We sell oak-look living-room furniture, and customers ask us for somewhere to show figures, glassware and small models.
We need a tall, narrow glass display cabinet that the customer puts together at home and stands against a wall.

1. Display: five levels. Each must accept, through the door, an object 300 mm high and 200 x 200 mm in plan.
2. Load: 2 kg on each of the upper four levels, and 15 kg in the whole cabinet.
3. View: contents visible from the front and both sides. Customers also want to see the backs of their pieces, although the cabinet stands against a wall.
4. Room: at most 380 mm wide with the door shut, and at most 420 mm from wall to handle, including any gap for the skirting board. It must go into rooms with 2.2 m ceilings, and be raised there.
5. Skirting boards are up to 20 mm thick. Leave 90 mm free under the cabinet for cleaning.
6. Tipping: it must not fall when a child pulls with 200 N at the top. Fixing to the wall is allowed.
7. Door: opens at least 90 degrees, closes the last part by itself and stays shut without a lock. The customer chooses left or right hanging. It takes 50 N at the handle at either end of its travel.
8. Glass must break safely (toughened to EN 12150, or equally safe).
9. A foot that catches on a carpet edge must take 200 N sideways.
10. Shipped flat. Two adults assemble it with hand tools and drill nothing but the wall. Assembled mass at most 42 kg.
11. Use: dry, heated rooms.
12. Volume 3,000 a year. Factory cost, packed, at most EUR 110.

**Design reasoning**

**What the numbers demand**

1. **The wall must hold it.** A pull of 200 N at 1.89 m is 378 N·m. The front feet give a lever of about 133 mm, so standing free would take 378 / 0.133 = 2,840 N, or 290 kg. The limit is 42 kg, so a wall tie is part of the product.

2. **Height follows from five levels.** Four shelves at a pitch of 350 divide an inside height of 1,750. The lowest clear height is 343, at the top. Legs, boards and glides bring the carcass to 330 x 330 x 1,890.

**A carcass that leaves three sides open**

3. **Two posts and a back board.** Four corner posts with glass between them would look lighter, but they have little to resist sideways sway. A back 327 x 15 is nearly 200 times as stiff in that direction as a 60 x 35 post. It also carries a mirror, 250 x 1,714 x 3, which shows the backs of the objects.

4. **Oak decor, not solid oak.** The cost limit decides this. Top (22), bottom (15) and back (15) are melamine-faced MDF with 0.5 ABS edge bands. Posts and legs are sawn from one foil-wrapped MDF moulding, 35 x 60. The 60 is set by the hinge, whose arm ends 58 behind the door's face, with the door set back 2.

5. **Joints.** Each post end has one 5 x 50 confirmat screw and one 8 mm dowel, which keeps the post from turning. Each end of the back has two of each. The front legs cover the lower post screws.

6. **Side panes held without fittings.** Each 4 mm pane stands in grooves on four edges, 8.7 deep in the post and 6.3 in the back. PVC channels cushion the other three edges; the post's groove is bare, 4.4 wide. There is 2.1 of room above the pane, so the top's screws pull on wood and never on glass.

7. **Glass thickness.** Door, panes and shelves in 4 mm weigh 16.9 kg. In 6 mm they would add 8.4 kg to the 38 kg allowed for the cabinet, and break the 42 kg limit.

**Slender posts, tied by the shelves**

8. **Two shelves are clamped.** If its ends act as pins, a post bends 50 x 1,750³ / (48 x 3,000 x 211,000) = 9 mm under 50 N sideways at mid-height. The door gap is only 4. The middle two shelves are therefore clamped to posts and back. The longest free length becomes 700, and the bend there 0.6 mm, as long as the clamps grip.

9. **The outer two lie loose on pegs.** They are quicker to fit and to clean. Rear stops end 1 in front of the mirror, so a shelf in place cannot strike it. With 2 of room at each side, a shelf pushed askew could graze a side pane with a bare front corner, and might shatter it. A soft buffer, 1 thick, therefore covers the side edge at each front corner; its glue is to be tested against wiping.

10. **Shelf strength.** With 20 N in the middle of a 286 span, the stress is 20 x 286 / 4 / 661 = 2.2 MPa, which is little for toughened glass. The shelves are 304 wide so that they reach behind the posts. They pass the 260 opening tilted.

**A tall door of bare glass**

11. **No frame.** Two 30 mm stiles would hide 60 of the door's 252 width and add pieces to pay for. The door is one toughened sheet, 252 x 1,744 x 4, with gaps of 4 at the sides and 3 at top and bottom.

12. **Four hinges, not pivots at top and bottom.** Held only at its ends, the sheet would bow 59 mm under 50 N at mid-height. Between hinges 510 apart, the hinged side bows 1.5 mm. Sprung 26 mm cup hinges are also meant to close the door and hold it shut without a catch.

13. **Either hand.** Both posts are drilled for hinge plates and for the stop. Hinge holes and knob lie symmetrically about mid-height, so the door is turned end for end.

14. **A thin rim at the hinge holes.** The hinge leaves 4 of glass between hole and edge, too little to toughen as a closed hole. A 4 wide relief slot opens each hole to the edge. The cap hides all but 1.5 of it.

**Feet and wall tie**

15. **Two bolts a leg.** A side force of 200 N at the floor, 103 below the board, tips the leg about its edge, 17.5 from the bolts. Each of the two bolts takes 200 x 103 / 17.5 / 2 = 590 N. One bolt would take twice that, close to the 1,300 N or so that I estimate for an insert.

16. **A steel angle over the skirting board.** It holds the cabinet 25 from the wall. At its holes, 26 x 3 of steel carries 200 x 23.5 / 39 = 120 MPa, against a yield of 235. In 2 mm it would reach 277 and bend.

**Making 3,000 a year**

- Top, bottom, back: routed and drilled from faced board, then banded. Lips beside the grooves are 4 or more. The back's ends are drilled in a jig.
- Posts and legs: sawn from the moulding and drilled; the posts are also grooved.
- Channels: extruded PVC with an even 1.2 wall, sawn square.
- Knob: turned and tapped from aluminium 6061 bar, anodised black.
- Wall angle: laser-cut from S235, bent once with an inner radius of 3, zinc-plated.
- Bought: cut glass and mirror, tape, shelf buffers, edge band, hinges, shelf supports, door stop, glides, inserts, dowels, washers, wall plug, bolts and screws. Catalogue fittings need no tooling of ours.

**Assembly, lying on its back**

1. At the factory, band the boards, tape the mirror to the back, fit the leg inserts and stick the buffers to the loose shelves.
2. Fit the rear shelf supports. Dowel and screw the bottom to the back.
3. Push the channels onto the panes and slide the panes into back and bottom.
4. Fit supports, hinge plates and stop to the posts. Lay the posts on the pane edges, slide them onto their dowels and screw them.
5. Screw on the top, bolt on the legs and push in the glides.
6. Stand the cabinet up and tie it to the wall before any shelf or door goes in.
7. Tilt in and clamp the middle shelves, then lay in the outer two.
8. Fit hinges and knob to the door, slide the hinge arms onto their plates and tighten.

**Check against the brief**

1. Display: met. Clear height is 343 or more; clear width past the open door and the stop is 232; the shelves are 246 deep or more.
2. Load: with 2 kg on each shelf and 7 kg on the floor, met by calculation for the glass, and for the bottom at 70 x 275 / 4 / 12,340 = 0.4 MPa, against 20 for MDF. The hold of pegs and clamps in the MDF, and the clamps' grip on the glass, are to be tested.
3. View: met, with the mirror for the backs.
4. Room: met. Width 330; 376 from wall to knob with a 25 gap; height 1,924 with the wall angle. The carcass diagonal is 1,919 while it is raised.
5. Skirting and cleaning: met, with the cabinet 25 from the wall and 103 free.
6. Tipping: the angle is strong enough; its screws in board and wall are to be tested. Its two round holes hold the cabinet 25 from the wall. A slot along the pull would let the top slip forward by up to 25 before the slot's end held it, and that jerk might tear out a screw. Untied, about 25 N at the top tips the cabinet.
7. Door: 100 degrees and either hand, met. Self-closing, staying shut, and 50 N on the hinges at both ends of travel, to be tested. When open, that is 50 x 0.222 = 11.1 N·m on the hinges and the slotted glass round them. If the springs don't hold the door shut, a magnetic catch must be added.
8. Safe glass: panes and shelves are bought toughened, which meets it once the order names EN 12150. The door's glass isn't settled until the supplier agrees to its slots. The mirror is not toughened, and tape holds it over only 57 of its 250 width. It is therefore bought with a safety film over its whole back, which keeps broken pieces together; its supplier must show by EN 12600 that it breaks as safely, and the tape's hold on the film is to be tested.
9. Foot: to be tested, at 590 N on each insert.
10. Flat pack: met. Hex keys, a cross-head driver, a light hammer and, for the wall, a drill do the work. Mass: glass and mirror 20.1, MDF 15.2 (20.3 litres at 750 kg/m³) and fittings about 1 make some 36 kg against 42, met.
11. Dry rooms: met; the MDF needs them.
12. Cost: not costed, so EUR 110 isn't shown. Quotes for the bought pieces, and the cost of making and packing, must be added up before release. Decor boards, one moulding, plain glass and catalogue fittings serve it.

Accepted trade-off: the open door gaps admit dust.

The relief slots still need the glass supplier's agreement. If it is refused, the door needs another hinge, with its holes further from the edge.

design.py (build123d, millimetres) builds the pieces and their assembly, and ends with product, the parts list, where each made piece names the folder of its shop programs. Its other words: bodies: what moves as one, the first standing still; joins: how the copies of a body hold; joints: a tree, each at 0 in the pose drawn; holds_by: the pair that keeps a setting, or hand, or load; flexible: thin and springy; stops: copies that meet at the end of a range; order: each copy with the way it comes from, and how far; show: about six seconds of the product at work; carries: the load of its use; yearly: how many are made in a year; spec: the ratings, loads, sizes and flows of such a product.

FILE: design.py
"""Tall display cabinet in oak decor: mirror back, glass sides, four glass shelves and an inset glass door."""
from build123d import *


WIDTH, INNER_H, TOP_T, BOTTOM_T = 330, 1750, 22, 15
DEPTH = 330
BACK_W, BACK_T = 328, 15
STOCK_W, STOCK_D = 35, 60  # one wrapped moulding for posts and legs
LEG_H, LEG_INSET = 100, 10
EDGE_R, EDGE_BREAK = 1, 0.5
BAND_T, BAND_BREAK = 0.5, 0.3  # ABS edge bands; the boards are cut that much smaller
GLIDE_D, GLIDE_H = 16, 3
SIDES = (-1, 1)
FLOOR_Z = GLIDE_H + LEG_H + BOTTOM_T
MID_Z, CEILING_Z = FLOOR_Z + INNER_H / 2, FLOOR_Z + INNER_H
POST_X, POST_Y = (WIDTH - STOCK_W) / 2, -(DEPTH - STOCK_D) / 2
LEG_X, LEG_Y = POST_X - LEG_INSET, -POST_Y - LEG_INSET
JAMB_X, POST_REAR_Y, BACK_FACE_Y = POST_X - STOCK_W / 2, POST_Y + STOCK_D / 2, DEPTH / 2 - BACK_T

# Carcass joints: a confirmat screw and a dowel at each end of a post, two of each at each end of the back
SCREW_D, SCREW_L, SCREW_HEAD, SCREW_KEY, SCREW_SUNK = 5, 50, 7, 3, 0.2
CLEAR_D, SINK_D, PILOT_D, PILOT_DEPTH = 5.5, SCREW_HEAD + 2 * SCREW_SUNK, 4, 38  # the pilot takes the blunt core, so that it wedges nothing
DOWEL_D, DOWEL_L, DOWEL_IN_PANEL, DOWEL_DEPTH = 8, 30, 10, 21
POST_SCREW_Y, POST_DOWEL_Y, BACK_SCREW_X, BACK_DOWEL_X = -130, -155, 90, 58
TIGHT = 0.08  # the ribs of dowels, pegs, door stop and glides are drawn plain and this tight
SCREWS = [(s * x, y) for x, y in ((POST_X, POST_SCREW_Y), (BACK_SCREW_X, BACK_FACE_Y + BACK_T / 2)) for s in SIDES]
DOWELS = [(s * x, y) for x, y in ((POST_X, POST_DOWEL_Y), (BACK_DOWEL_X, BACK_FACE_Y + BACK_T / 2)) for s in SIDES]

# Each leg is bolted on from below, into two inserts in the underside of the bottom
M6, M6_PITCH, BOLT_L, BOLT_HEAD, BOLT_HEAD_H, BOLT_KEY, BOLT_IN = 6, 1, 80, 13, 2.5, 4, 10
LEG_PITCH, BOLT_HOLE, COUNTERBORE_D, COUNTERBORE_DEPTH = 32, 7, 14, LEG_H + BOLT_IN - BOLT_L
INSERT_D, INSERT_L, INSERT_HOLE, INSERT_DEPTH = 10, 11, DOWEL_D, 12
LEGS = [(sx * LEG_X, sy * LEG_Y) for sy in SIDES for sx in SIDES]
LEG_BOLTS = [(x, y + s * LEG_PITCH / 2) for x, y in LEGS for s in SIDES]

# Glass
GLASS_T, MIRROR_W, MIRROR_H = 4, 250, 1714
MIRROR_T, TAPE_W, TAPE_L, TAPE_T, TAPE_PITCH = 3, 19, 1700, 1, 100  # foam tape lets the board grow behind the mirror
MIRROR_FACE_Y = BACK_FACE_Y - TAPE_T - MIRROR_T
PANE_W, PANE_H, PANE_X = 270, 1756, 156  # side panes
CHANNEL_WALL, CHANNEL_PINCH, CHANNEL_R, SHORT_CHANNEL_H, SHORT_CHANNEL = 1.2, 0.3, 0.5, 10.5, 244
LONG_CHANNEL_H, LONG_CHANNEL = 17, 1748  # it reaches past the shelves' rear corners and is their side buffer
GROOVE_W, BOTTOM_GROOVE_DEPTH, TOP_GROOVE_DEPTH, BACK_GROOVE_DEPTH = 6.8, 4.5, 6, BACK_T / 2
POST_GROOVE_W, POST_GROOVE_DEPTH = 4.4, 10  # a pane lies 6.3 in the back and 8.7 in the post, with 1.3 of room
PANE_Y = BACK_FACE_Y + BACK_GROOVE_DEPTH - CHANNEL_WALL - PANE_W / 2
PANE_FOOT_Z = FLOOR_Z - BOTTOM_GROOVE_DEPTH + CHANNEL_WALL
SHORT_CHANNEL_Y = (POST_REAR_Y + BACK_FACE_Y + BACK_GROOVE_DEPTH - LONG_CHANNEL_H) / 2

# Shelves: all are tilted in through the door and laid down. The outer two lie on pegs; the middle two are clamped and tie the posts to the back
SHELF_PITCH = 350
SHELF_W, LOOSE_SHELF_D, FIXED_SHELF_D = 304, 248, 246
BUFFER_L, BUFFER_W, BUFFER_T = 20, 3, 1  # soft strips on a loose shelf's side edges, at its front corners
BACK_PIN_X, SUPPORT_W, SUPPORT_DROP = 135, 10, 10
POST_PIN_X, SUPPORT_REACH = 143, 14
PIN_D, PIN_L, PIN_DEPTH = 5, 9, 10  # standard 5 mm shelf-pin holes
SEAT_Z = PIN_D / 2
REAR_STOP, STOP_LAND, LEAD_IN, LEAD_IN_H = TAPE_T + MIRROR_T + 1, 2.5, 2, 3.5  # the rear supports stop a shelf 1 short of the mirror
FRONT_STOP, CLAMP_DROP, CLAMP_FOOT, CLAMP_SCREW_Z, CLAMP_PILOT_DEPTH = 2.5, 12.5, 7.5, -8.5, 12
JAW_W, JAW_T, JAW_LIP, JAW_DROP, JAW_EYE, JAW_DRAW, JAW_PLAY = 6, 1.5, 7, 4.5, 3, 0.5, 0.1
PAD_L, PAD_T, PAD_SQUEEZE = 6, 1, 0.2  # the rubber under a jaw's lip, which grips the glass
LIP_Z = SEAT_Z + GLASS_T + PAD_T - PAD_SQUEEZE
GRUB_Z, GRUB_L, GRUB_TIP = -1, 8, 1
GRUB_IN = (JAW_EYE - GRUB_TIP) / 2 - JAW_DRAW
LOOSE_LEVELS, FIXED_LEVELS = ([s * n * SHELF_PITCH for s in SIDES] for n in (1.5, 0.5))
CLAMP_LEVELS = [z + CLAMP_SCREW_Z for z in FIXED_LEVELS]
LOOSE_Y, FIXED_Y = ((POST_REAR_Y + stop + BACK_FACE_Y - REAR_STOP) / 2 for stop in (0, FRONT_STOP))

# Door. Both posts are drilled for plates and stop, so that it hangs on either side
DOOR_W, DOOR_H = 252, 1744
DOOR_SET, OPENING = 2, 100
DOOR_Y = -DEPTH / 2 + DOOR_SET
HINGE_PITCH, CAP_D, KNOB_D, KNOB_X = 510, 31, 12, DOOR_W / 2 - 20
HINGES = [n * HINGE_PITCH for n in (-1.5, -0.5, 0.5, 1.5)]
KNOB_L, KNOB_R, WAIST_AT, WAIST_L, WAIST_R = 22, 1, 6, 10, 12
M4, M4_PITCH, M4_CORE = 4, 0.7, 3.3
KNOB_THREAD, KNOB_DRILL, KNOB_HOLE, KNOB_SCREW_L = 12, 15, 6, 16
WASHER_D, WASHER_BORE, WASHER_T, COLLAR_D, COLLAR_L = 12, 4.2, 1, 5.8, 1.8  # two collars line the hole in the glass
STOP_D, STOP_L = 7, 10
STOP_PIN_L, STOP_DEPTH = 25, 16  # a steel pin in the clear sleeve takes the slam
STOP_Y = DOOR_Y + GLASS_T + STOP_D / 2

# Standard 26 mm glass-door hinge for an inset door; x counts from the post, y from the door's outer face
CUP_D, CUP_HOLE, CUP_K = 26, 26.1, 4  # K is the hinge's own, 3 to 5
RELIEF_W, RELIEF_R = 4, 1.5  # a rim under two thicknesses can't be toughened closed, so a relief slot opens it behind the cap
CUP_OUT, CUP_FLOOR, FLANGE_T, CAP_H, CAP_BORE = 5, 1, 1.5, 7, 5.5
CUP_X = JAMB_X - DOOR_W / 2 + CUP_K + CUP_D / 2
PIVOT_X, PIVOT_Y, PIVOT_D, PIVOT_L, LINK_W, LINK_L = 14, 2, 3, 18, 5, 10.5
ARM_W, ARM_WALL, HEEL_L, HINGE_PLAY, ADJUST = 12, 1, 13, 0.1, 2
ARM_OUTLINE = [(21, 0), (27, 0), (27, 18), (14, 31), (14, 58), (5, 58), (5, 28), (21, 12)]
WING_L, WING_W, WING_T, WING_SLOT = 48, 14, 4, (7, 3.8)
PLATE_Y, PLATE_PITCH = GLASS_T + 37, 32  # system 32 drilling
RAIL_H, RAIL_FROM, RAIL_TO, LOCK_Y, LOCK_L, LOCK_DEPTH, LOCK_SLOT = 13, 33, 58, 52, 6, 8, 4.5
SETTER_Y, SETTER_D, SETTER_H = 40, 7, 2.5  # head of the screw that sets the door sideways
PAN_D, PAN_L, PAN_HOLE, PAN_PILOT, PAN_DEPTH = 3.5, 19, 4, 2.5, 18  # pan-head screws of plates, clamps and wall angle

# Wall angle on top of the cabinet, which tips on a slope of 7 degrees without it
ANGLE_W, ANGLE_L, ANGLE_H, ANGLE_T, ANGLE_R, ANGLE_CORNER = 30, 80, 34, 3, 3, 4
ANGLE_SCREWS, WALL_GAP, WALL_HOLE_Z = (25, 45), 25, 25  # the gap leaves room for a skirting board
ANGLE_HOLES = [y + WALL_GAP for y in ANGLE_SCREWS]  # round, so that the cabinet can't slip forward
WALL_SCREW_D, WALL_SCREW_L, PLUG_D, PLUG_L, PLUG_BORE = 4.8, 50, 8, 40, 3.5


def panel(thickness, groove_depth):
    """What top and bottom share. The grooved inner face lies at z = 0 and looks up."""
    with BuildPart() as part:
        with BuildSketch():
            Rectangle(WIDTH - 2 * BAND_T, DEPTH - 2 * BAND_T)
        extrude(amount=-thickness)
        with BuildSketch():
            with Locations([(s * PANE_X, PANE_Y) for s in SIDES]):
                SlotCenterToCenter(PANE_W, GROOVE_W, rotation=90)
        extrude(amount=-groove_depth, mode=Mode.SUBTRACT)
        with Locations(DOWELS):
            Hole(DOWEL_D / 2, DOWEL_IN_PANEL)
        with Locations([Location((x, y, -thickness), (180, 0, 0)) for x, y in SCREWS]):
            CounterSinkHole(CLEAR_D / 2, SINK_D / 2, counter_sink_angle=90)
    return part.part


def make_top():
    with BuildPart() as part:
        add(panel(TOP_T, TOP_GROOVE_DEPTH))
        with Locations([Location((0, DEPTH / 2 - y, -TOP_T), (180, 0, 0)) for y in ANGLE_SCREWS]):
            Hole(PAN_PILOT / 2, PAN_DEPTH)
    return part.part


def make_bottom():
    with BuildPart() as part:
        add(panel(BOTTOM_T, BOTTOM_GROOVE_DEPTH))
        with Locations([Location((x, y, -BOTTOM_T), (180, 0, 0)) for x, y in LEG_BOLTS]):
            Hole(INSERT_HOLE / 2, INSERT_DEPTH)
    return part.part


def make_back():
    """Lies flat, with the mirror's side up at z = 0."""
    with BuildPart() as part:
        with BuildSketch():
            Rectangle(BACK_W - 2 * BAND_T, INNER_H)
        extrude(amount=-BACK_T)
        with BuildSketch():
            with GridLocations(2 * PANE_X, 0, 2, 1):
                Rectangle(GROOVE_W, INNER_H)
        extrude(amount=-BACK_GROOVE_DEPTH, mode=Mode.SUBTRACT)
        with Locations([(s * BACK_PIN_X, y) for y in LOOSE_LEVELS for s in SIDES]):
            Hole(PIN_D / 2, PIN_DEPTH)
        with Locations([(s * BACK_PIN_X, y) for y in CLAMP_LEVELS for s in SIDES]):
            Hole(PAN_PILOT / 2, CLAMP_PILOT_DEPTH)
        for end in SIDES:
            with Locations(Location((0, end * INNER_H / 2, -BACK_T / 2), (-90 * end, 0, 0))):
                with GridLocations(2 * BACK_SCREW_X, 0, 2, 1):
                    Hole(PILOT_D / 2, PILOT_DEPTH)
                with GridLocations(2 * BACK_DOWEL_X, 0, 2, 1):
                    Hole(DOWEL_D / 2, DOWEL_DEPTH)
    return part.part


def make_right_post():
    with BuildPart() as part:
        with BuildSketch():
            RectangleRounded(STOCK_W, STOCK_D, EDGE_R)
        extrude(amount=INNER_H / 2, both=True)
        with BuildSketch():
            with Locations((PANE_X - POST_X, (STOCK_D - POST_GROOVE_DEPTH) / 2)):
                Rectangle(POST_GROOVE_W, POST_GROOVE_DEPTH)
        extrude(amount=INNER_H / 2, both=True, mode=Mode.SUBTRACT)
        for levels, d, depth in ((LOOSE_LEVELS, PIN_D, PIN_DEPTH), (CLAMP_LEVELS, PAN_PILOT, CLAMP_PILOT_DEPTH)):
            with Locations([Location((POST_PIN_X - POST_X, STOCK_D / 2, z), (-90, 0, 0)) for z in levels]):
                Hole(d / 2, depth)
        with Locations([Location((-STOCK_W / 2, DOOR_Y + PLATE_Y - POST_Y, z), (0, -90, 0)) for z in HINGES]):
            with GridLocations(PLATE_PITCH, 0, 2, 1):
                Hole(PAN_PILOT / 2, PAN_DEPTH)
        with Locations(Location((-STOCK_W / 2, STOP_Y - POST_Y, 0), (0, -90, 0))):
            Hole(PIN_D / 2, STOP_DEPTH)
        for y, d, depth in ((POST_SCREW_Y, PILOT_D, PILOT_DEPTH), (POST_DOWEL_Y, DOWEL_D, DOWEL_DEPTH)):
            with Locations([Location((0, y - POST_Y, end * INNER_H / 2), (0, 90 - 90 * end, 0)) for end in SIDES]):
                Hole(d / 2, depth)
    return part.part


def make_left_post():
    return mirror(make_right_post(), Plane.YZ)


def make_leg():
    """Stands on z = 0."""
    with BuildPart() as part:
        with BuildSketch():
            RectangleRounded(STOCK_W, STOCK_D, EDGE_R)
        extrude(amount=LEG_H)
        with Locations(Rot(180, 0, 0)):
            Hole(PIN_D / 2, PIN_DEPTH)
            with GridLocations(0, LEG_PITCH, 1, 2):
                CounterBoreHole(BOLT_HOLE / 2, COUNTERBORE_D / 2, COUNTERBORE_DEPTH)
    return part.part


def channel(height, length):
    """Glazing channel, open toward +y. Its lips lean in and pinch the pane, whose edge lies at y = 0."""
    inner, outer, lip = GLASS_T / 2, GLASS_T / 2 + CHANNEL_WALL, height - CHANNEL_WALL
    half = [(inner, 0), (inner - CHANNEL_PINCH, lip), (outer - CHANNEL_PINCH, lip), (outer, -CHANNEL_WALL)]
    with BuildPart() as part:
        with BuildSketch() as section:
            Polygon(*[(-x, y) for x, y in half], *reversed(half), align=None)
            fillet(section.vertices().filter_by(lambda v: abs(v.Y) > CHANNEL_R), CHANNEL_R)
        extrude(amount=length / 2, both=True)
    return part.part


def make_long_channel():
    return channel(LONG_CHANNEL_H, LONG_CHANNEL)


def make_short_channel():
    return channel(SHORT_CHANNEL_H, SHORT_CHANNEL)


def make_knob():
    r = KNOB_D / 2
    with BuildPart() as part:
        with BuildSketch(Plane.XZ) as section:
            with BuildLine():
                waist = RadiusArc((r, WAIST_AT), (r, WAIST_AT + WAIST_L), WAIST_R)
                Polyline(waist @ 1, (r, KNOB_L), (0, KNOB_L), (0, 0), (r, 0), waist @ 0)
            make_face()
            fillet(section.vertices().group_by(Axis.Y)[-1].sort_by(Axis.X)[-1], KNOB_R)
            chamfer(section.vertices().group_by(Axis.Y)[0].sort_by(Axis.X)[-1], EDGE_BREAK)
        revolve(axis=Axis.Z)
        with Locations(Rot(180, 0, 0)):
            Hole(M4_CORE / 2, KNOB_DRILL)
            Hole(M4 / 2, KNOB_THREAD)
    return part.part


def make_wall_angle():
    """The wall lies at y = 0, the cabinet's top at z = 0."""
    with BuildPart() as part:
        with BuildSketch(Plane.YZ) as section:
            Polygon((0, 0), (0, ANGLE_H), (-ANGLE_T, ANGLE_H), (-ANGLE_T, ANGLE_T), (-ANGLE_L, ANGLE_T), (-ANGLE_L, 0), align=None)
            fillet(section.vertices().sort_by_distance((0, 0, 0))[1], ANGLE_R)
            fillet(section.vertices().sort_by_distance((0, 0, 0))[0], ANGLE_R + ANGLE_T)
        extrude(amount=ANGLE_W / 2, both=True)
        fillet(part.edges().filter_by(Axis.Z).group_by(Axis.Y)[0] + part.edges().filter_by(Axis.Y).group_by(Axis.Z)[-1], ANGLE_CORNER)
        with Locations([(0, -y, ANGLE_T) for y in ANGLE_HOLES]):
            Hole(PAN_HOLE / 2, ANGLE_T)
        with Locations(Location((0, 0, WALL_HOLE_Z), (-90, 0, 0))):
            Hole(CLEAR_D / 2, ANGLE_T)
    return part.part


# Bought: glass and tape cut to size, and catalogue fittings
def make_glass(x, y, z):
    with BuildPart() as part:
        Box(x, y, z)
        chamfer(part.edges(), EDGE_BREAK)
    return part.part


def make_tape():
    with BuildPart() as part:
        Box(TAPE_W, TAPE_T, TAPE_L)
    return part.part


def make_shelf_buffer():
    with BuildPart() as part:
        Box(BUFFER_T, BUFFER_L, BUFFER_W)
    return part.part


def make_band(width, length):
    """Edge band along z. It is glued on at x = 0, and its outer edges are scraped."""
    with BuildPart() as part:
        Box(BAND_T, width, length, align=(Align.MIN, Align.CENTER, Align.CENTER))
        chamfer(part.edges().filter_by(Axis.Z).group_by(Axis.X)[-1], BAND_BREAK)
    return part.part


def make_door():
    with BuildPart() as part:
        with BuildSketch(Plane.XZ) as outline:
            Rectangle(DOOR_W, DOOR_H)
            with Locations([(CUP_X - JAMB_X, z) for z in HINGES]):
                Circle(CUP_HOLE / 2, mode=Mode.SUBTRACT)
                Rectangle(CUP_D, RELIEF_W, align=(Align.MAX, Align.CENTER), mode=Mode.SUBTRACT)
            fillet(outline.vertices().filter_by(lambda v: any(abs(v.Y - z) < RELIEF_W and v.X < CUP_X - JAMB_X for z in HINGES)), RELIEF_R)
            with Locations((KNOB_X, 0)):
                Circle(KNOB_HOLE / 2, mode=Mode.SUBTRACT)
        extrude(amount=GLASS_T / 2, both=True)
        chamfer(part.faces().filter_by(Plane.XZ).edges(), EDGE_BREAK)
    return part.part


def make_hinge_plate():
    with BuildPart() as part:
        with BuildSketch(Plane.YZ):
            with Locations((PLATE_Y, 0)):
                SlotOverall(WING_L, WING_W, rotation=90)
                with GridLocations(0, PLATE_PITCH, 1, 2):
                    SlotOverall(*WING_SLOT, rotation=90, mode=Mode.SUBTRACT)
        extrude(amount=WING_T)
        with Locations((RAIL_H / 2, (RAIL_FROM + RAIL_TO) / 2)):
            Box(RAIL_H, RAIL_TO - RAIL_FROM, ARM_W - 2 * ARM_WALL - HINGE_PLAY)
        with Locations(Location((RAIL_H, LOCK_Y, 0), (0, 90, 0))):
            Hole(M4 / 2, LOCK_DEPTH)
    return part.part


def make_hinge_arm():
    """Cranked arm. Its forked tail slides on the plate's rail; the cup's flange meets its heel when the door is fully open."""
    with BuildPart() as part:
        with BuildSketch() as outline:
            Polygon(*ARM_OUTLINE, align=None)
            fillet(outline.vertices().filter_by(lambda v: 0 < v.Y < RAIL_TO), LINK_W)
            with Locations(Location((PIVOT_X, PIVOT_Y), -OPENING)):
                SlotCenterPoint((0, LINK_L / 2), (0, LINK_L), LINK_W)
                with Locations((0, GLASS_T + FLANGE_T - PIVOT_Y)):
                    Rectangle(HEEL_L, LINK_W, align=(Align.MAX, Align.MIN))
        extrude(amount=ARM_W / 2, both=True)
        with Locations((PIVOT_X, PIVOT_Y)):
            Cylinder(PIVOT_D / 2, PIVOT_L)
        with Locations((RAIL_H / 2, (RAIL_FROM + RAIL_TO) / 2)):
            Box(RAIL_H, RAIL_TO - RAIL_FROM + 2 * ADJUST, ARM_W - 2 * ARM_WALL, mode=Mode.SUBTRACT)
        with BuildSketch(Plane.YZ.offset(RAIL_H)):
            SlotCenterPoint((RAIL_TO, 0), (LOCK_Y - ADJUST, 0), LOCK_SLOT)
        extrude(amount=ARM_WALL, mode=Mode.SUBTRACT)
        with Locations(Location((RAIL_H + ARM_WALL, SETTER_Y, 0), (0, 90, 0))):
            add(make_screw(M4, ARM_WALL / 2, SETTER_D, SETTER_H))
    return part.part


def make_hinge_cup():
    with BuildPart() as part:
        with Locations(Location((0, GLASS_T, 0), (90, 0, 0))):
            Cylinder(CUP_D / 2, GLASS_T + CUP_OUT, align=(Align.CENTER, Align.CENTER, Align.MIN))
            Cylinder(CAP_D / 2, FLANGE_T, align=(Align.CENTER, Align.CENTER, Align.MAX))
        pocket = 2 * (CUP_X - PIVOT_X) + LINK_W + HINGE_PLAY
        with Locations((0, CUP_FLOOR - CUP_OUT)):
            Box(pocket, CUP_D, ARM_W + HINGE_PLAY, align=(Align.CENTER, Align.MIN, Align.CENTER), mode=Mode.SUBTRACT)
        with Locations((PIVOT_X - CUP_X, PIVOT_Y)):
            Hole((PIVOT_D + HINGE_PLAY) / 2)
    return part.part


def make_hinge_cap():
    with BuildPart() as part:
        with BuildSketch():
            Circle(CAP_D / 2)
        extrude(amount=-CAP_H)
        fillet(part.edges().sort_by(Axis.Z)[0], EDGE_R)
        Hole(CUP_D / 2, CAP_BORE)
    return part.part


def support(underside, rear):
    """A shelf support that reaches along +y from the wood. A rear one rises behind the shelf's edge, with a lead-in."""
    land, top = SEAT_Z + STOP_LAND, SEAT_Z + STOP_LAND + LEAD_IN_H
    heel = [(REAR_STOP, SEAT_Z), (REAR_STOP, land), (REAR_STOP - LEAD_IN, top), (0, top)] if rear else [(0, SEAT_Z)]
    with BuildPart() as part:
        with BuildSketch(Plane.YZ):
            Polygon(*underside, (SUPPORT_REACH, SEAT_Z), *heel, align=None)
        extrude(amount=SUPPORT_W / 2, both=True)
    return part.part


def make_shelf_peg(rear=False):
    with BuildPart() as part:
        add(support([(0, -SUPPORT_DROP), (LEAD_IN, -SUPPORT_DROP), (SUPPORT_REACH, 0)], rear))
        with BuildSketch(Plane.XZ):
            Circle((PIN_D + TIGHT) / 2)
        extrude(amount=PIN_L)
    return part.part

def make_shelf_clamp(rear=False):
    """Screwed to the wood through its foot. The jaw drops into its slot once the shelf lies on it."""
    slot = (REAR_STOP if rear else FRONT_STOP) - JAW_T
    with BuildPart() as part:
        add(support([(0, -CLAMP_DROP), (CLAMP_FOOT, -CLAMP_DROP), (CLAMP_FOOT, -JAW_DROP), (SUPPORT_REACH, -JAW_DROP)], rear))
        with Locations((0, slot, -JAW_DROP - JAW_DRAW)):
            Box(JAW_W + 2 * JAW_PLAY, JAW_T + JAW_PLAY, 2 * CLAMP_DROP, align=(Align.CENTER, Align.MIN, Align.MIN), mode=Mode.SUBTRACT)
        with Locations(Location((0, SUPPORT_REACH, GRUB_Z), (-90, 0, 0))):
            Hole(M4 / 2, SUPPORT_REACH - slot)
        with Locations(Location((0, CLAMP_FOOT, CLAMP_SCREW_Z), (-90, 0, 0))):
            Hole(PAN_HOLE / 2, CLAMP_FOOT)
    return part.part

def make_clamp_jaw():
    """Hooks over the glass. The set screw's cone bears on the lower rim of its eye and draws it down."""
    top = LIP_Z + JAW_T
    with BuildPart() as part:
        with BuildSketch(Plane.YZ) as section:
            Polygon((0, -JAW_DROP), (0, LIP_Z), (JAW_LIP, LIP_Z), (JAW_LIP, top), (-JAW_T, top), (-JAW_T, -JAW_DROP), align=None)
            fillet(section.vertices().sort_by_distance((-JAW_T, top, 0))[0], JAW_T)
        extrude(amount=JAW_W / 2, both=True)
        with Locations(Location((0, 0, GRUB_Z + JAW_DRAW), (-90, 0, 0))):
            Hole(JAW_EYE / 2, JAW_T)
    return part.part


def make_jaw_pad():
    with BuildPart() as part:
        Box(JAW_W, PAD_L, PAD_T, align=(Align.CENTER, Align.MAX, Align.MAX))
    return part.part


def make_clamp_screw():
    with BuildPart() as part:
        Cylinder(M4 / 2, GRUB_L, align=(Align.CENTER, Align.CENTER, Align.MAX))
        chamfer(part.edges().sort_by(Axis.Z)[0], (M4 - GRUB_TIP) / 2)
        with BuildSketch():
            RegularPolygon(M4 / 4, 6, major_radius=False)
        extrude(amount=-M4 / 2, mode=Mode.SUBTRACT)
    return part.part


def make_glide():
    with BuildPart() as part:
        Cylinder(GLIDE_D / 2, GLIDE_H, align=(Align.CENTER, Align.CENTER, Align.MIN))
        fillet(part.edges().sort_by(Axis.Z)[-1], EDGE_R)
        Cylinder((PIN_D + TIGHT) / 2, PIN_L, align=(Align.CENTER, Align.CENTER, Align.MAX))
    return part.part


def make_stop_sleeve():
    with BuildPart() as part:
        Cylinder(STOP_D / 2, STOP_L, align=(Align.CENTER, Align.CENTER, Align.MAX))
        fillet(part.edges().sort_by(Axis.Z)[0], EDGE_R)
        Hole(PIN_D / 2, STOP_PIN_L - STOP_DEPTH)
    return part.part


def make_pin(d, length, bore=0):
    """Dowel, pin, insert or plug, from z = 0 down."""
    with BuildPart() as part:
        Cylinder(d / 2, length, align=(Align.CENTER, Align.CENTER, Align.MAX))
        chamfer(part.edges().filter_by(GeomType.CIRCLE), EDGE_BREAK)
        if bore:
            Hole(bore / 2)
    return part.part


def make_screw(d, length, head_d, head_h=0, point=0, key=0):
    """Countersunk, or with a pan head of that height; cross-recessed, or with a socket for that key."""
    head = [(d / 2, 0), (head_d / 2, 0), (head_d / 2, head_h), (0, head_h)] if head_h else [(d / 2, (d - head_d) / 2), (head_d / 2, 0), (0, 0)]
    tip = [(0.2, -length), (d / 2, point - length)] if point else [(d / 2, -length)]
    with BuildPart() as part:
        with BuildSketch(Plane.XZ):
            Polygon((0, -length), *tip, *head, align=None)
        revolve(axis=Axis.Z)
        if head_h:
            fillet(part.edges().sort_by(Axis.Z)[-1], head_h / 2)
        with BuildSketch(Plane.XY.offset(head_h)):
            if key:
                RegularPolygon(key / 2, 6, major_radius=False)
            else:
                with PolarLocations(0, 2, angular_range=180):
                    Rectangle(d, d / 5)
        extrude(amount=-0.4 * d, mode=Mode.SUBTRACT)
    return part.part


def make_washer():
    with BuildPart() as part:
        Cylinder(WASHER_D / 2, WASHER_T, align=(Align.CENTER, Align.CENTER, Align.MIN))
        Cylinder(COLLAR_D / 2, COLLAR_L, align=(Align.CENTER, Align.CENTER, Align.MAX))
        Hole(WASHER_BORE / 2)
    return part.part


def on_posts(levels):
    return [Location((s * POST_PIN_X, POST_REAR_Y, MID_Z + z)) for s in SIDES for z in levels]


def on_back(levels):
    return [Location((s * BACK_PIN_X, BACK_FACE_Y, MID_Z + z), (0, 0, 180)) for s in SIDES for z in levels]


def round_panel(z):
    """Places of a panel's four bands; each covers the end of the next one."""
    return [Location((0, 0, z), (0, 0, 90 * n)) * Location((WIDTH / 2 - BAND_T, BAND_T / 2), (90, 0, 0)) for n in range(4)]


if __name__ == "__main__":
    leg, long_channel, short_channel = make_leg(), make_long_channel(), make_short_channel()
    top_band, bottom_band, back_band = make_band(TOP_T, WIDTH - BAND_T), make_band(BOTTOM_T, WIDTH - BAND_T), make_band(BACK_T, INNER_H)
    plate, arm, cup, cap = make_hinge_plate(), make_hinge_arm(), make_hinge_cup(), make_hinge_cap()
    peg, rear_peg, clamp, rear_clamp = make_shelf_peg(), make_shelf_peg(rear=True), make_shelf_clamp(), make_shelf_clamp(rear=True)
    jaw, pad, grub, washer = make_clamp_jaw(), make_jaw_pad(), make_clamp_screw(), make_washer()
    dowel, insert = make_pin(DOWEL_D + TIGHT, DOWEL_L), make_pin(INSERT_D, INSERT_L, M6)
    screw, bolt = make_screw(SCREW_D, SCREW_L, SCREW_HEAD, key=SCREW_KEY), make_screw(M6, BOLT_L, BOLT_HEAD, BOLT_HEAD_H, key=BOLT_KEY)
    pan_screw, wall_screw = make_screw(PAN_D, PAN_L, 6.6, 2.9, point=2.8), make_screw(WALL_SCREW_D, WALL_SCREW_L, 9.1, 4, point=3.8)
    lock_screw, knob_screw = make_screw(M4, LOCK_L, 8, 3.1), make_screw(M4, KNOB_SCREW_L, 8, 3.1)
    glide, pane = make_glide(), make_glass(GLASS_T, PANE_W, PANE_H)
    hinges = [Location((-JAMB_X, DOOR_Y, MID_Z + z)) for z in HINGES]
    clamps = on_posts(FIXED_LEVELS) + on_back(FIXED_LEVELS)
    jaws = [place * Pos(Y=FRONT_STOP) for place in on_posts(FIXED_LEVELS)] + [place * Pos(Y=REAR_STOP) for place in on_back(FIXED_LEVELS)]
    shelf = Location((0, 0, MID_Z + SEAT_Z + GLASS_T / 2))
    knob = Location((KNOB_X, DOOR_Y, MID_Z), (90, 0, 0))
    stop = Location((JAMB_X, STOP_Y, MID_Z), (0, 90, 0))
    angle = Location((0, DEPTH / 2 + WALL_GAP, CEILING_Z + TOP_T))
    wall = angle * Location((0, 0, WALL_HOLE_Z), (90, 0, 0))
    assembly = Compound(children=[
        Location((0, 0, FLOOR_Z)) * make_bottom(),  # Bottom-1
        Location((0, 0, CEILING_Z), (0, 180, 0)) * make_top(),  # Top-1
        Location((0, BACK_FACE_Y, MID_Z), (90, 0, 0)) * make_back(),  # Back-1
        *[place * bottom_band for place in round_panel(FLOOR_Z - BOTTOM_T / 2)],  # Bottom band
        *[place * top_band for place in round_panel(CEILING_Z + TOP_T / 2)],  # Top band
        *[Location((s * (BACK_W / 2 - BAND_T), BACK_FACE_Y + BACK_T / 2, MID_Z), (0, 0, 90 - 90 * s)) * back_band for s in SIDES],  # Back band
        *[Location((n * TAPE_PITCH, BACK_FACE_Y - TAPE_T / 2, MID_Z)) * make_tape() for n in (-1, 0, 1)],  # Mirror tape
        Location((0, MIRROR_FACE_Y + MIRROR_T / 2, MID_Z)) * make_glass(MIRROR_W, MIRROR_T, MIRROR_H),  # Mirror-1
        Location((-POST_X, POST_Y, MID_Z)) * make_left_post(),  # Left post-1
        Location((POST_X, POST_Y, MID_Z)) * make_right_post(),  # Right post-1
        *[Location((x, y, GLIDE_H)) * leg for x, y in LEGS],  # Leg
        *[Location((x, y, GLIDE_H), (180, 0, 0)) * glide for x, y in LEGS],  # Glide
        *[Location((x, y, FLOOR_Z - BOTTOM_T), (180, 0, 0)) * insert for x, y in LEG_BOLTS],  # Leg insert
        *[Location((x, y, GLIDE_H + COUNTERBORE_DEPTH), (180, 0, 0)) * bolt for x, y in LEG_BOLTS],  # Leg bolt
        *[Location((x, y, FLOOR_Z - DOWEL_IN_PANEL), (180, 0, 0)) * dowel for x, y in DOWELS],  # Dowel
        *[Location((x, y, CEILING_Z + DOWEL_IN_PANEL)) * dowel for x, y in DOWELS],  # Dowel
        *[Location((x, y, FLOOR_Z - BOTTOM_T + SCREW_SUNK), (180, 0, 0)) * screw for x, y in SCREWS],  # Carcass screw
        *[Location((x, y, CEILING_Z + TOP_T - SCREW_SUNK)) * screw for x, y in SCREWS],  # Carcass screw
        *[Location((s * PANE_X, PANE_Y, PANE_FOOT_Z + PANE_H / 2)) * pane for s in SIDES],  # Side pane
        *[Location((s * PANE_X, PANE_Y + PANE_W / 2, MID_Z), (0, 0, 180)) * long_channel for s in SIDES],  # Long channel
        *[Location((s * PANE_X, SHORT_CHANNEL_Y, PANE_FOOT_Z), (90, 0, 0)) * short_channel for s in SIDES],  # Short channel
        *[Location((s * PANE_X, SHORT_CHANNEL_Y, CEILING_Z + TOP_GROOVE_DEPTH - CHANNEL_WALL), (-90, 0, 0)) * short_channel for s in SIDES],  # Short channel
        *[place * peg for place in on_posts(LOOSE_LEVELS)],  # Shelf peg
        *[place * rear_peg for place in on_back(LOOSE_LEVELS)],  # Rear peg
        *[place * clamp for place in on_posts(FIXED_LEVELS)],  # Shelf clamp
        *[place * rear_clamp for place in on_back(FIXED_LEVELS)],  # Rear clamp
        *[place * Location((0, CLAMP_FOOT, CLAMP_SCREW_Z), (-90, 0, 0)) * pan_screw for place in clamps],  # Fitting screw
        *[place * jaw for place in jaws],  # Clamp jaw
        *[place * Pos(0, JAW_LIP, LIP_Z) * pad for place in jaws],  # Jaw pad
        *[place * Location((0, GRUB_L - GRUB_IN, GRUB_Z), (-90, 0, 0)) * grub for place in jaws],  # Clamp screw
        *[shelf * Pos(0, LOOSE_Y, z) * make_glass(SHELF_W, LOOSE_SHELF_D, GLASS_T) for z in LOOSE_LEVELS],  # Loose shelf
        *[shelf * Pos(s * (SHELF_W + BUFFER_T) / 2, LOOSE_Y - (LOOSE_SHELF_D - BUFFER_L) / 2 + EDGE_BREAK, z) * make_shelf_buffer() for z in LOOSE_LEVELS for s in SIDES],  # Shelf buffer
        *[shelf * Pos(0, FIXED_Y, z) * make_glass(SHELF_W, FIXED_SHELF_D, GLASS_T) for z in FIXED_LEVELS],  # Fixed shelf
        Location((0, DOOR_Y + GLASS_T / 2, MID_Z)) * make_door(),  # Door-1
        *[place * plate for place in hinges],  # Hinge plate
        *[place * arm for place in hinges],  # Hinge arm
        *[place * Pos(X=CUP_X) * cup for place in hinges],  # Hinge cup
        *[place * Location((CUP_X, 0, 0), (-90, 0, 0)) * cap for place in hinges],  # Hinge cap
        *[place * Location((RAIL_H + ARM_WALL, LOCK_Y, 0), (0, 90, 0)) * lock_screw for place in hinges],  # Lock screw
        *[place * Location((WING_T, PLATE_Y, s * PLATE_PITCH / 2), (0, 90, 0)) * pan_screw for place in hinges for s in SIDES],  # Fitting screw
        knob * Pos(Z=WASHER_T) * make_knob(),  # Knob-1
        *[knob * place * washer for place in (Location(), Location((0, 0, -GLASS_T), (180, 0, 0)))],  # Knob washer
        knob * Location((0, 0, -GLASS_T - WASHER_T), (180, 0, 0)) * knob_screw,  # Knob screw-1
        stop * Pos(Z=STOP_DEPTH) * make_pin(PIN_D + TIGHT, STOP_PIN_L),  # Door stop-1
        stop * make_stop_sleeve(),  # Stop sleeve-1
        angle * make_wall_angle(),  # Wall angle-1
        *[angle * Pos(0, -y, ANGLE_T) * pan_screw for y in ANGLE_HOLES],  # Fitting screw
        wall * Pos(Z=ANGLE_T) * wall_screw,  # Wall screw-1
        wall * make_pin(PLUG_D, PLUG_L, PLUG_BORE),  # Wall plug-1
    ])


def copies(name, first, last):
    return [f"{name}-{n}" for n in range(first, last + 1)]


def put(names, way, travel):
    return {"put": names, "from": way, "travel": travel}


def lay(name, lift, travel):
    """Comes in from the front, a little high, and is slid down into the bottom."""
    return {"put": [name], "path": [[0, 0, lift], [0, -travel, 0]]}


def tilt_in(name, level):
    """A shelf passes the door opening on the slant, is set on its left edge and laid down."""
    return {"put": [name], "turn": {"at": [-SHELF_W / 2, 0, MID_Z + level + SEAT_Z + GLASS_T], "axis": FRONT, "angle": 60},
            "path": [[SHELF_W / 4, 0, 10], [0, -DEPTH, 0]]}


def glass(kind, w, h, finish="clear", t=GLASS_T):
    return {"bought": f"{kind} {w} x {h} x {t}, edges ground to +/-0.5", "material": "glass", "finish": finish, "grams": round(w * h * t / 400)}


def band(width, length):
    return {"bought": f"ABS edge band {width} x {BAND_T}, oak decor, hot-melt", "material": "ABS", "finish": "oak", "grams": round(width * length * BAND_T / 950)}


def thread(male, d, pitch, start, end):
    return [{"male": male, "d": d, "pitch": pitch, "from": start, "to": end}]


UP, DOWN, LEFT, RIGHT, FRONT, REAR = [0, 0, 1], [0, 0, -1], [-1, 0, 0], [1, 0, 0], [0, -1, 0], [0, 1, 0]
HINGE = "sprung self-closing concealed hinge for inset glass doors, 26 mm cup, 100 degrees"
BUFFER = f"glass-door buffer, knurled steel pin {PIN_D} x {STOP_PIN_L} with a clear sleeve"
JAW = "drop-in jaw of the glass-shelf clamp, with bonded rubber pad"
FLOAT_GREEN = "#9fd0b8 clear"
POSTS = ["Left post-1", "Right post-1"]

product = {
    "name": "Glass display cabinet",
    "yearly": 3000,
    "pieces": {
        # The oak is a decor: the boards come faced with melamine, and the moulding wrapped in foil
        **{name: {"folder": name.lower().replace(" ", "_"), "material": "MDF", "finish": "oak"}
           for name in ("Top", "Bottom", "Back", "Left post", "Right post", "Leg")},
        "Top band": band(TOP_T, WIDTH),
        "Bottom band": band(BOTTOM_T, WIDTH),
        "Back band": band(BACK_T, INNER_H),
        "Long channel": {"folder": "long_channel", "material": "PVC", "finish": "black plastic", "flexible": True},
        "Short channel": {"folder": "short_channel", "material": "PVC", "finish": "black plastic", "flexible": True},
        "Knob": {"folder": "knob", "material": "aluminium 6061-T6", "finish": "black anodised"},
        "Wall angle": {"folder": "wall_angle", "material": "mild steel S235", "finish": "zinc steel"},
        "Door": glass("drilled toughened glass", DOOR_W, DOOR_H),
        "Side pane": glass("toughened glass", PANE_W, PANE_H),
        "Loose shelf": glass("toughened glass", SHELF_W, LOOSE_SHELF_D, FLOAT_GREEN),
        "Shelf buffer": {"bought": f"self-adhesive soft buffer strip {BUFFER_L} x {BUFFER_W} x {BUFFER_T}", "material": "TPU", "finish": "clear", "grams": 0.07},
        "Fixed shelf": glass("toughened glass", SHELF_W, FIXED_SHELF_D, FLOAT_GREEN),
        "Mirror": glass("silvered mirror glass with a safety film over its whole back,", MIRROR_W, MIRROR_H, "chrome", MIRROR_T),
        "Mirror tape": {"bought": f"double-sided foam mirror tape {TAPE_W} x {TAPE_T}", "material": "foam", "finish": "white plastic", "grams": 3},
        # The hinge's spring is inside the arm, and undrawn
        "Hinge arm": {"bought": HINGE, "material": "steel", "finish": "nickel", "grams": 30},
        "Hinge cup": {"bought": HINGE, "material": "PA6", "finish": "black plastic", "grams": 5,
                      "threads": thread(True, CUP_D, 1, [0, 0, 0], [0, -CUP_OUT, 0])},
        "Hinge cap": {"bought": "round cover cap for a 26 mm glass-door hinge", "material": "ABS", "finish": "black plastic", "grams": 3,
                      "threads": thread(False, CUP_D, 1, [0, 0, 0], [0, 0, -CAP_BORE])},
        "Hinge plate": {"bought": "slide-on cross mounting plate, system 32", "material": "steel", "finish": "nickel", "grams": 15,
                        "threads": thread(False, M4, M4_PITCH, [RAIL_H, LOCK_Y, 0], [RAIL_H - LOCK_DEPTH, LOCK_Y, 0])},
        # Thin non-slip pads on seats and stops keep metal off the glass; they are drawn as one with the metal
        "Shelf peg": {"bought": "padded glass-shelf support, 5 mm pin", "material": "zinc", "finish": "nickel", "grams": 6},
        "Rear peg": {"bought": "padded glass-shelf support with back stop, 5 mm pin", "material": "zinc", "finish": "nickel", "grams": 8},
        **{name: {"bought": f"screw-on padded glass-shelf clamp{kind}", "material": "zinc", "finish": "nickel", "grams": 9,
                  "threads": thread(False, M4, M4_PITCH, [0, SUPPORT_REACH, GRUB_Z], [0, stop + JAW_PLAY, GRUB_Z])}
           for name, kind, stop in (("Shelf clamp", "", FRONT_STOP), ("Rear clamp", " with back stop", REAR_STOP))},
        "Clamp jaw": {"bought": JAW, "material": "steel", "finish": "nickel", "grams": 1},
        "Jaw pad": {"bought": JAW, "material": "rubber EPDM", "finish": "grey rubber", "grams": 0.04},
        "Clamp screw": {"bought": f"cone-point set screw M4 x {GRUB_L}, ISO 4027", "material": "steel", "finish": "nickel", "grams": 0.5,
                        "threads": thread(True, M4, M4_PITCH, [0, 0, 0], [0, 0, -GRUB_L])},
        "Door stop": {"bought": BUFFER, "material": "steel", "finish": "nickel", "grams": 4},
        "Stop sleeve": {"bought": BUFFER, "material": "TPU", "finish": "clear", "grams": 0.3},
        "Glide": {"bought": f"push-in furniture glide {GLIDE_D}, ribbed {PIN_D} mm stem", "material": "HDPE", "finish": "brown plastic", "grams": 1},
        "Dowel": {"bought": f"fluted beech dowel {DOWEL_D} x {DOWEL_L}", "material": "beech", "finish": "beech", "grams": 1},
        "Carcass screw": {"bought": f"confirmat screw {SCREW_D} x {SCREW_L}, head {SCREW_HEAD}", "material": "steel", "finish": "zinc steel", "grams": 6,
                          "threads": thread(True, SCREW_D, -2, [0, 0, -2 * SCREW_D], [0, 0, -SCREW_L])},
        "Leg bolt": {"bought": f"flat-head furniture connector bolt M6 x {BOLT_L}", "material": "steel", "finish": "zinc steel", "grams": 18,
                     "threads": thread(True, M6, M6_PITCH, [0, 0, -BOLT_L / 2], [0, 0, -BOLT_L])},
        "Leg insert": {"bought": f"screw-in insert for wood M6 x {INSERT_L}", "material": "zinc", "finish": "zinc steel", "grams": 3,
                       "threads": [*thread(True, INSERT_D, -2.5, [0, 0, 0], [0, 0, -INSERT_L]), *thread(False, M6, M6_PITCH, [0, 0, 0], [0, 0, -INSERT_L])]},
        "Wall screw": {"bought": f"TAPPING {WALL_SCREW_D}x{WALL_SCREW_L}"},
        "Wall plug": {"bought": f"nylon wall plug {PLUG_D} x {PLUG_L}", "material": "PA6", "finish": "grey plastic", "grams": 1},
        "Fitting screw": {"bought": f"TAPPING {PAN_D}x{PAN_L}"},  # a pan-head chipboard screw of this size
        "Lock screw": {"bought": f"ISO7045 M4x{LOCK_L}"},
        "Knob screw": {"bought": f"ISO7045 M4x{KNOB_SCREW_L}"},
        "Knob washer": {"bought": f"nylon shoulder washer M4 for a {KNOB_HOLE} mm hole", "material": "PA6", "finish": "clear", "grams": 0.2},
    },
    "bodies": {
        "carcass": ["Bottom-1"],
        "door": ["Door-1", "Knob-1", "Knob screw-1", *copies("Knob washer", 1, 2), *copies("Hinge cup", 1, 4), *copies("Hinge cap", 1, 4)],
    },

    "joins": [
        *[[name, f"{board}-1", "glue"] for board, count in (("Top", 4), ("Bottom", 4), ("Back", 2)) for name in copies(f"{board} band", 1, count)],
        *[[tape, other, "glue"] for tape in copies("Mirror tape", 1, 3) for other in ("Back-1", "Mirror-1")],
        *[["Door stop-1", other, "press"] for other in ("Right post-1", "Stop sleeve-1")],
        *[[f"Glide-{n}", f"Leg-{n}", "press"] for n in range(1, 5)],
        # Dowels and pegs are pressed in by hand, and carry shear only
        *[[f"Dowel-{n}", "Bottom-1" if n < 5 else "Top-1", "press"] for n in range(1, 9)],
        *[[f"Dowel-{n}", wood, "press"] for n, wood in enumerate([*POSTS, "Back-1", "Back-1"] * 2, 1)],
        *[[f"Shelf peg-{n + 1}", POSTS[n // 2], "press"] for n in range(4)],
        *[[name, "Back-1", "press"] for name in copies("Rear peg", 1, 4)],
        *[[f"Loose shelf-{2 - n % 2}", f"{peg}-{n}", "rests"] for peg in ("Shelf peg", "Rear peg") for n in range(1, 5)],
        *[[f"Jaw pad-{n}", f"Clamp jaw-{n}", "glue"] for n in range(1, 9)],
        *[[f"Shelf buffer-{n}", f"Loose shelf-{(n + 1) // 2}", "glue"] for n in range(1, 5)],
        *[[name, f"Side pane-{n % 2 + 1}", "clamp"] for n, name in enumerate(copies("Long channel", 1, 2) + copies("Short channel", 1, 4))],
    ],
    "joints": [{"name": "door", "type": "hinge", "on": "carcass", "moves": "door", "at": [PIVOT_X - JAMB_X, DOOR_Y + PIVOT_Y, MID_Z],
                "axis": DOWN, "range": [0, OPENING], "holds_by": ["Hinge arm-1", "Hinge cup-1"]}],
    "stops": [{"joint": "door", "at": 0, "between": ["Door-1", "Stop sleeve-1"]},
              {"joint": "door", "at": OPENING, "between": ["Hinge cup-1", "Hinge arm-1"]}],
    # The carcass is built lying on its back: the panes stand in the back's grooves and carry the posts until the top is on.
    # The ways are given as it stands. Boards come banded, with mirror and inserts fitted, and loose shelves with their buffers.
    "order": [
        {"put": ["Back-1"]},
        put(["Back band-1"], LEFT, 20), put(["Back band-2"], RIGHT, 20),
        put(copies("Mirror tape", 1, 3), FRONT, 20),

        put(["Mirror-1"], FRONT, 20),
        put(copies("Rear peg", 1, 4) + copies("Rear clamp", 1, 4), FRONT, 20),
        put(copies("Fitting screw", 5, 8), FRONT, 30),
        {"group": "bottom", "steps": [{"put": ["Bottom-1"]}, *[put([f"Bottom band-{n}"], way, 20) for n, way in enumerate((RIGHT, REAR, LEFT, FRONT), 1)],
                                      put(copies("Leg insert", 1, 8), DOWN, 20), put(copies("Dowel", 1, 4), UP, 20)]},
        put(["@bottom"], DOWN, 30),
        put(copies("Carcass screw", 3, 4), DOWN, 60),
        *[step for n in (1, 2) for step in (
            {"group": f"side {n}", "steps": [{"put": [f"Side pane-{n}"]}, put([f"Long channel-{n}"], REAR, 20),
                                             put([f"Short channel-{n}"], DOWN, 20), put([f"Short channel-{n + 2}"], UP, 20)]},
            lay(f"@side {n}", 10, DEPTH))],
        {"group": "left post", "steps": [{"put": ["Left post-1"]}, put(copies("Shelf peg", 1, 2) + copies("Shelf clamp", 1, 2), REAR, 20),
                                         put(copies("Fitting screw", 1, 2), REAR, 30), put(copies("Hinge plate", 1, 4), RIGHT, 20),
                                         put(copies("Fitting screw", 9, 16) + copies("Lock screw", 1, 4), RIGHT, 30)]},
        lay("@left post", 25, 80),
        {"group": "right post", "steps": [{"put": ["Right post-1"]}, put(copies("Shelf peg", 3, 4) + copies("Shelf clamp", 3, 4), REAR, 20),
                                          put(copies("Fitting screw", 3, 4), REAR, 30), put(["Door stop-1", "Stop sleeve-1"], LEFT, 30)]},
        lay("@right post", 25, 80),
        put(copies("Carcass screw", 1, 2), DOWN, 60),
        {"group": "top", "steps": [{"put": ["Top-1"]}, *[put([f"Top band-{n}"], way, 20) for n, way in enumerate((RIGHT, REAR, LEFT, FRONT), 1)],
                                   put(copies("Dowel", 5, 8), DOWN, 20)]},
        put(["@top"], UP, 30),
        put(copies("Carcass screw", 5, 8), UP, 60),
        put(copies("Leg", 1, 4), DOWN, 20),
        put(copies("Leg bolt", 1, 8), DOWN, LEG_H + 20),
        put(copies("Glide", 1, 4), DOWN, 20),
        # It is stood up and tied to the wall; shelves and door go in as it stands
        put(["Wall angle-1"], UP, 20),
        put(copies("Fitting screw", 17, 18), UP, 30),
        put(["Wall plug-1"], REAR, 20),
        put(["Wall screw-1"], FRONT, 60),
        *[tilt_in(f"Fixed shelf-{n}", level) for n, level in enumerate(FIXED_LEVELS, 1)],
        *[{"put": [f"{name}-{n}" for name in names], "path": [last, [-sx * 80, -sy * 20, 0], [0, -DEPTH, 0]]}
          for n, (sx, sy) in enumerate([(sx, sy) for sy in SIDES for sx in SIDES for _ in FIXED_LEVELS], 1)
          for names, last in ((("Clamp jaw", "Jaw pad"), [0, 0, 15]), (("Clamp screw",), [0, -sy * 20, 0]))],
        *[step for n, level in enumerate(LOOSE_LEVELS, 1) for step in (
            {"group": f"loose shelf {n}", "steps": [{"put": [f"Loose shelf-{n}"]}, put([f"Shelf buffer-{2 * n - 1}"], LEFT, 20),
                                                    put([f"Shelf buffer-{2 * n}"], RIGHT, 20)]},
            tilt_in(f"@loose shelf {n}", level))],
        {"group": "door", "steps": [{"put": ["Door-1"]}, *[put([f"Hinge cup-{n}", f"Hinge arm-{n}"], REAR, 20) for n in range(1, 5)],
                                    put(copies("Hinge cap", 1, 4), FRONT, 20), put(["Knob washer-2"], REAR, 10), put(["Knob screw-1"], REAR, 30),
                                    put(["Knob washer-1"], FRONT, 20), put(["Knob-1"], FRONT, 20)]},
        put(["@door"], FRONT, 80),  # with the door open, the forks slide under the lock screws, which are then tightened
    ],
    "show": [{"move": {"door": OPENING}, "seconds": 2.5}, {"move": {"door": OPENING}, "seconds": 1}, {"move": {"door": 0}, "seconds": 2.5}],
    "carries": [*[{"on": [name], "newtons": 20} for name in copies("Loose shelf", 1, 2) + copies("Fixed shelf", 1, 2)],
                {"on": ["Bottom-1"], "newtons": 70}],
    # The size is with knob, wall angle and wall screw; the carcass is 330 x 330 x 1890
    "spec": {"size": [WIDTH, KNOB_L + WASHER_T - DOOR_Y + DEPTH / 2 + WALL_GAP - ANGLE_T + WALL_SCREW_L, CEILING_Z + TOP_T + ANGLE_H], "grams": 38000,
             "loads": [{"on": "Wall angle-1", "newtons": 200, "way": REAR, "at": [0, DEPTH / 2 + WALL_GAP, CEILING_Z + TOP_T + WALL_HOLE_Z]},
                       {"joint": "door", "newtons": 50}]},
}
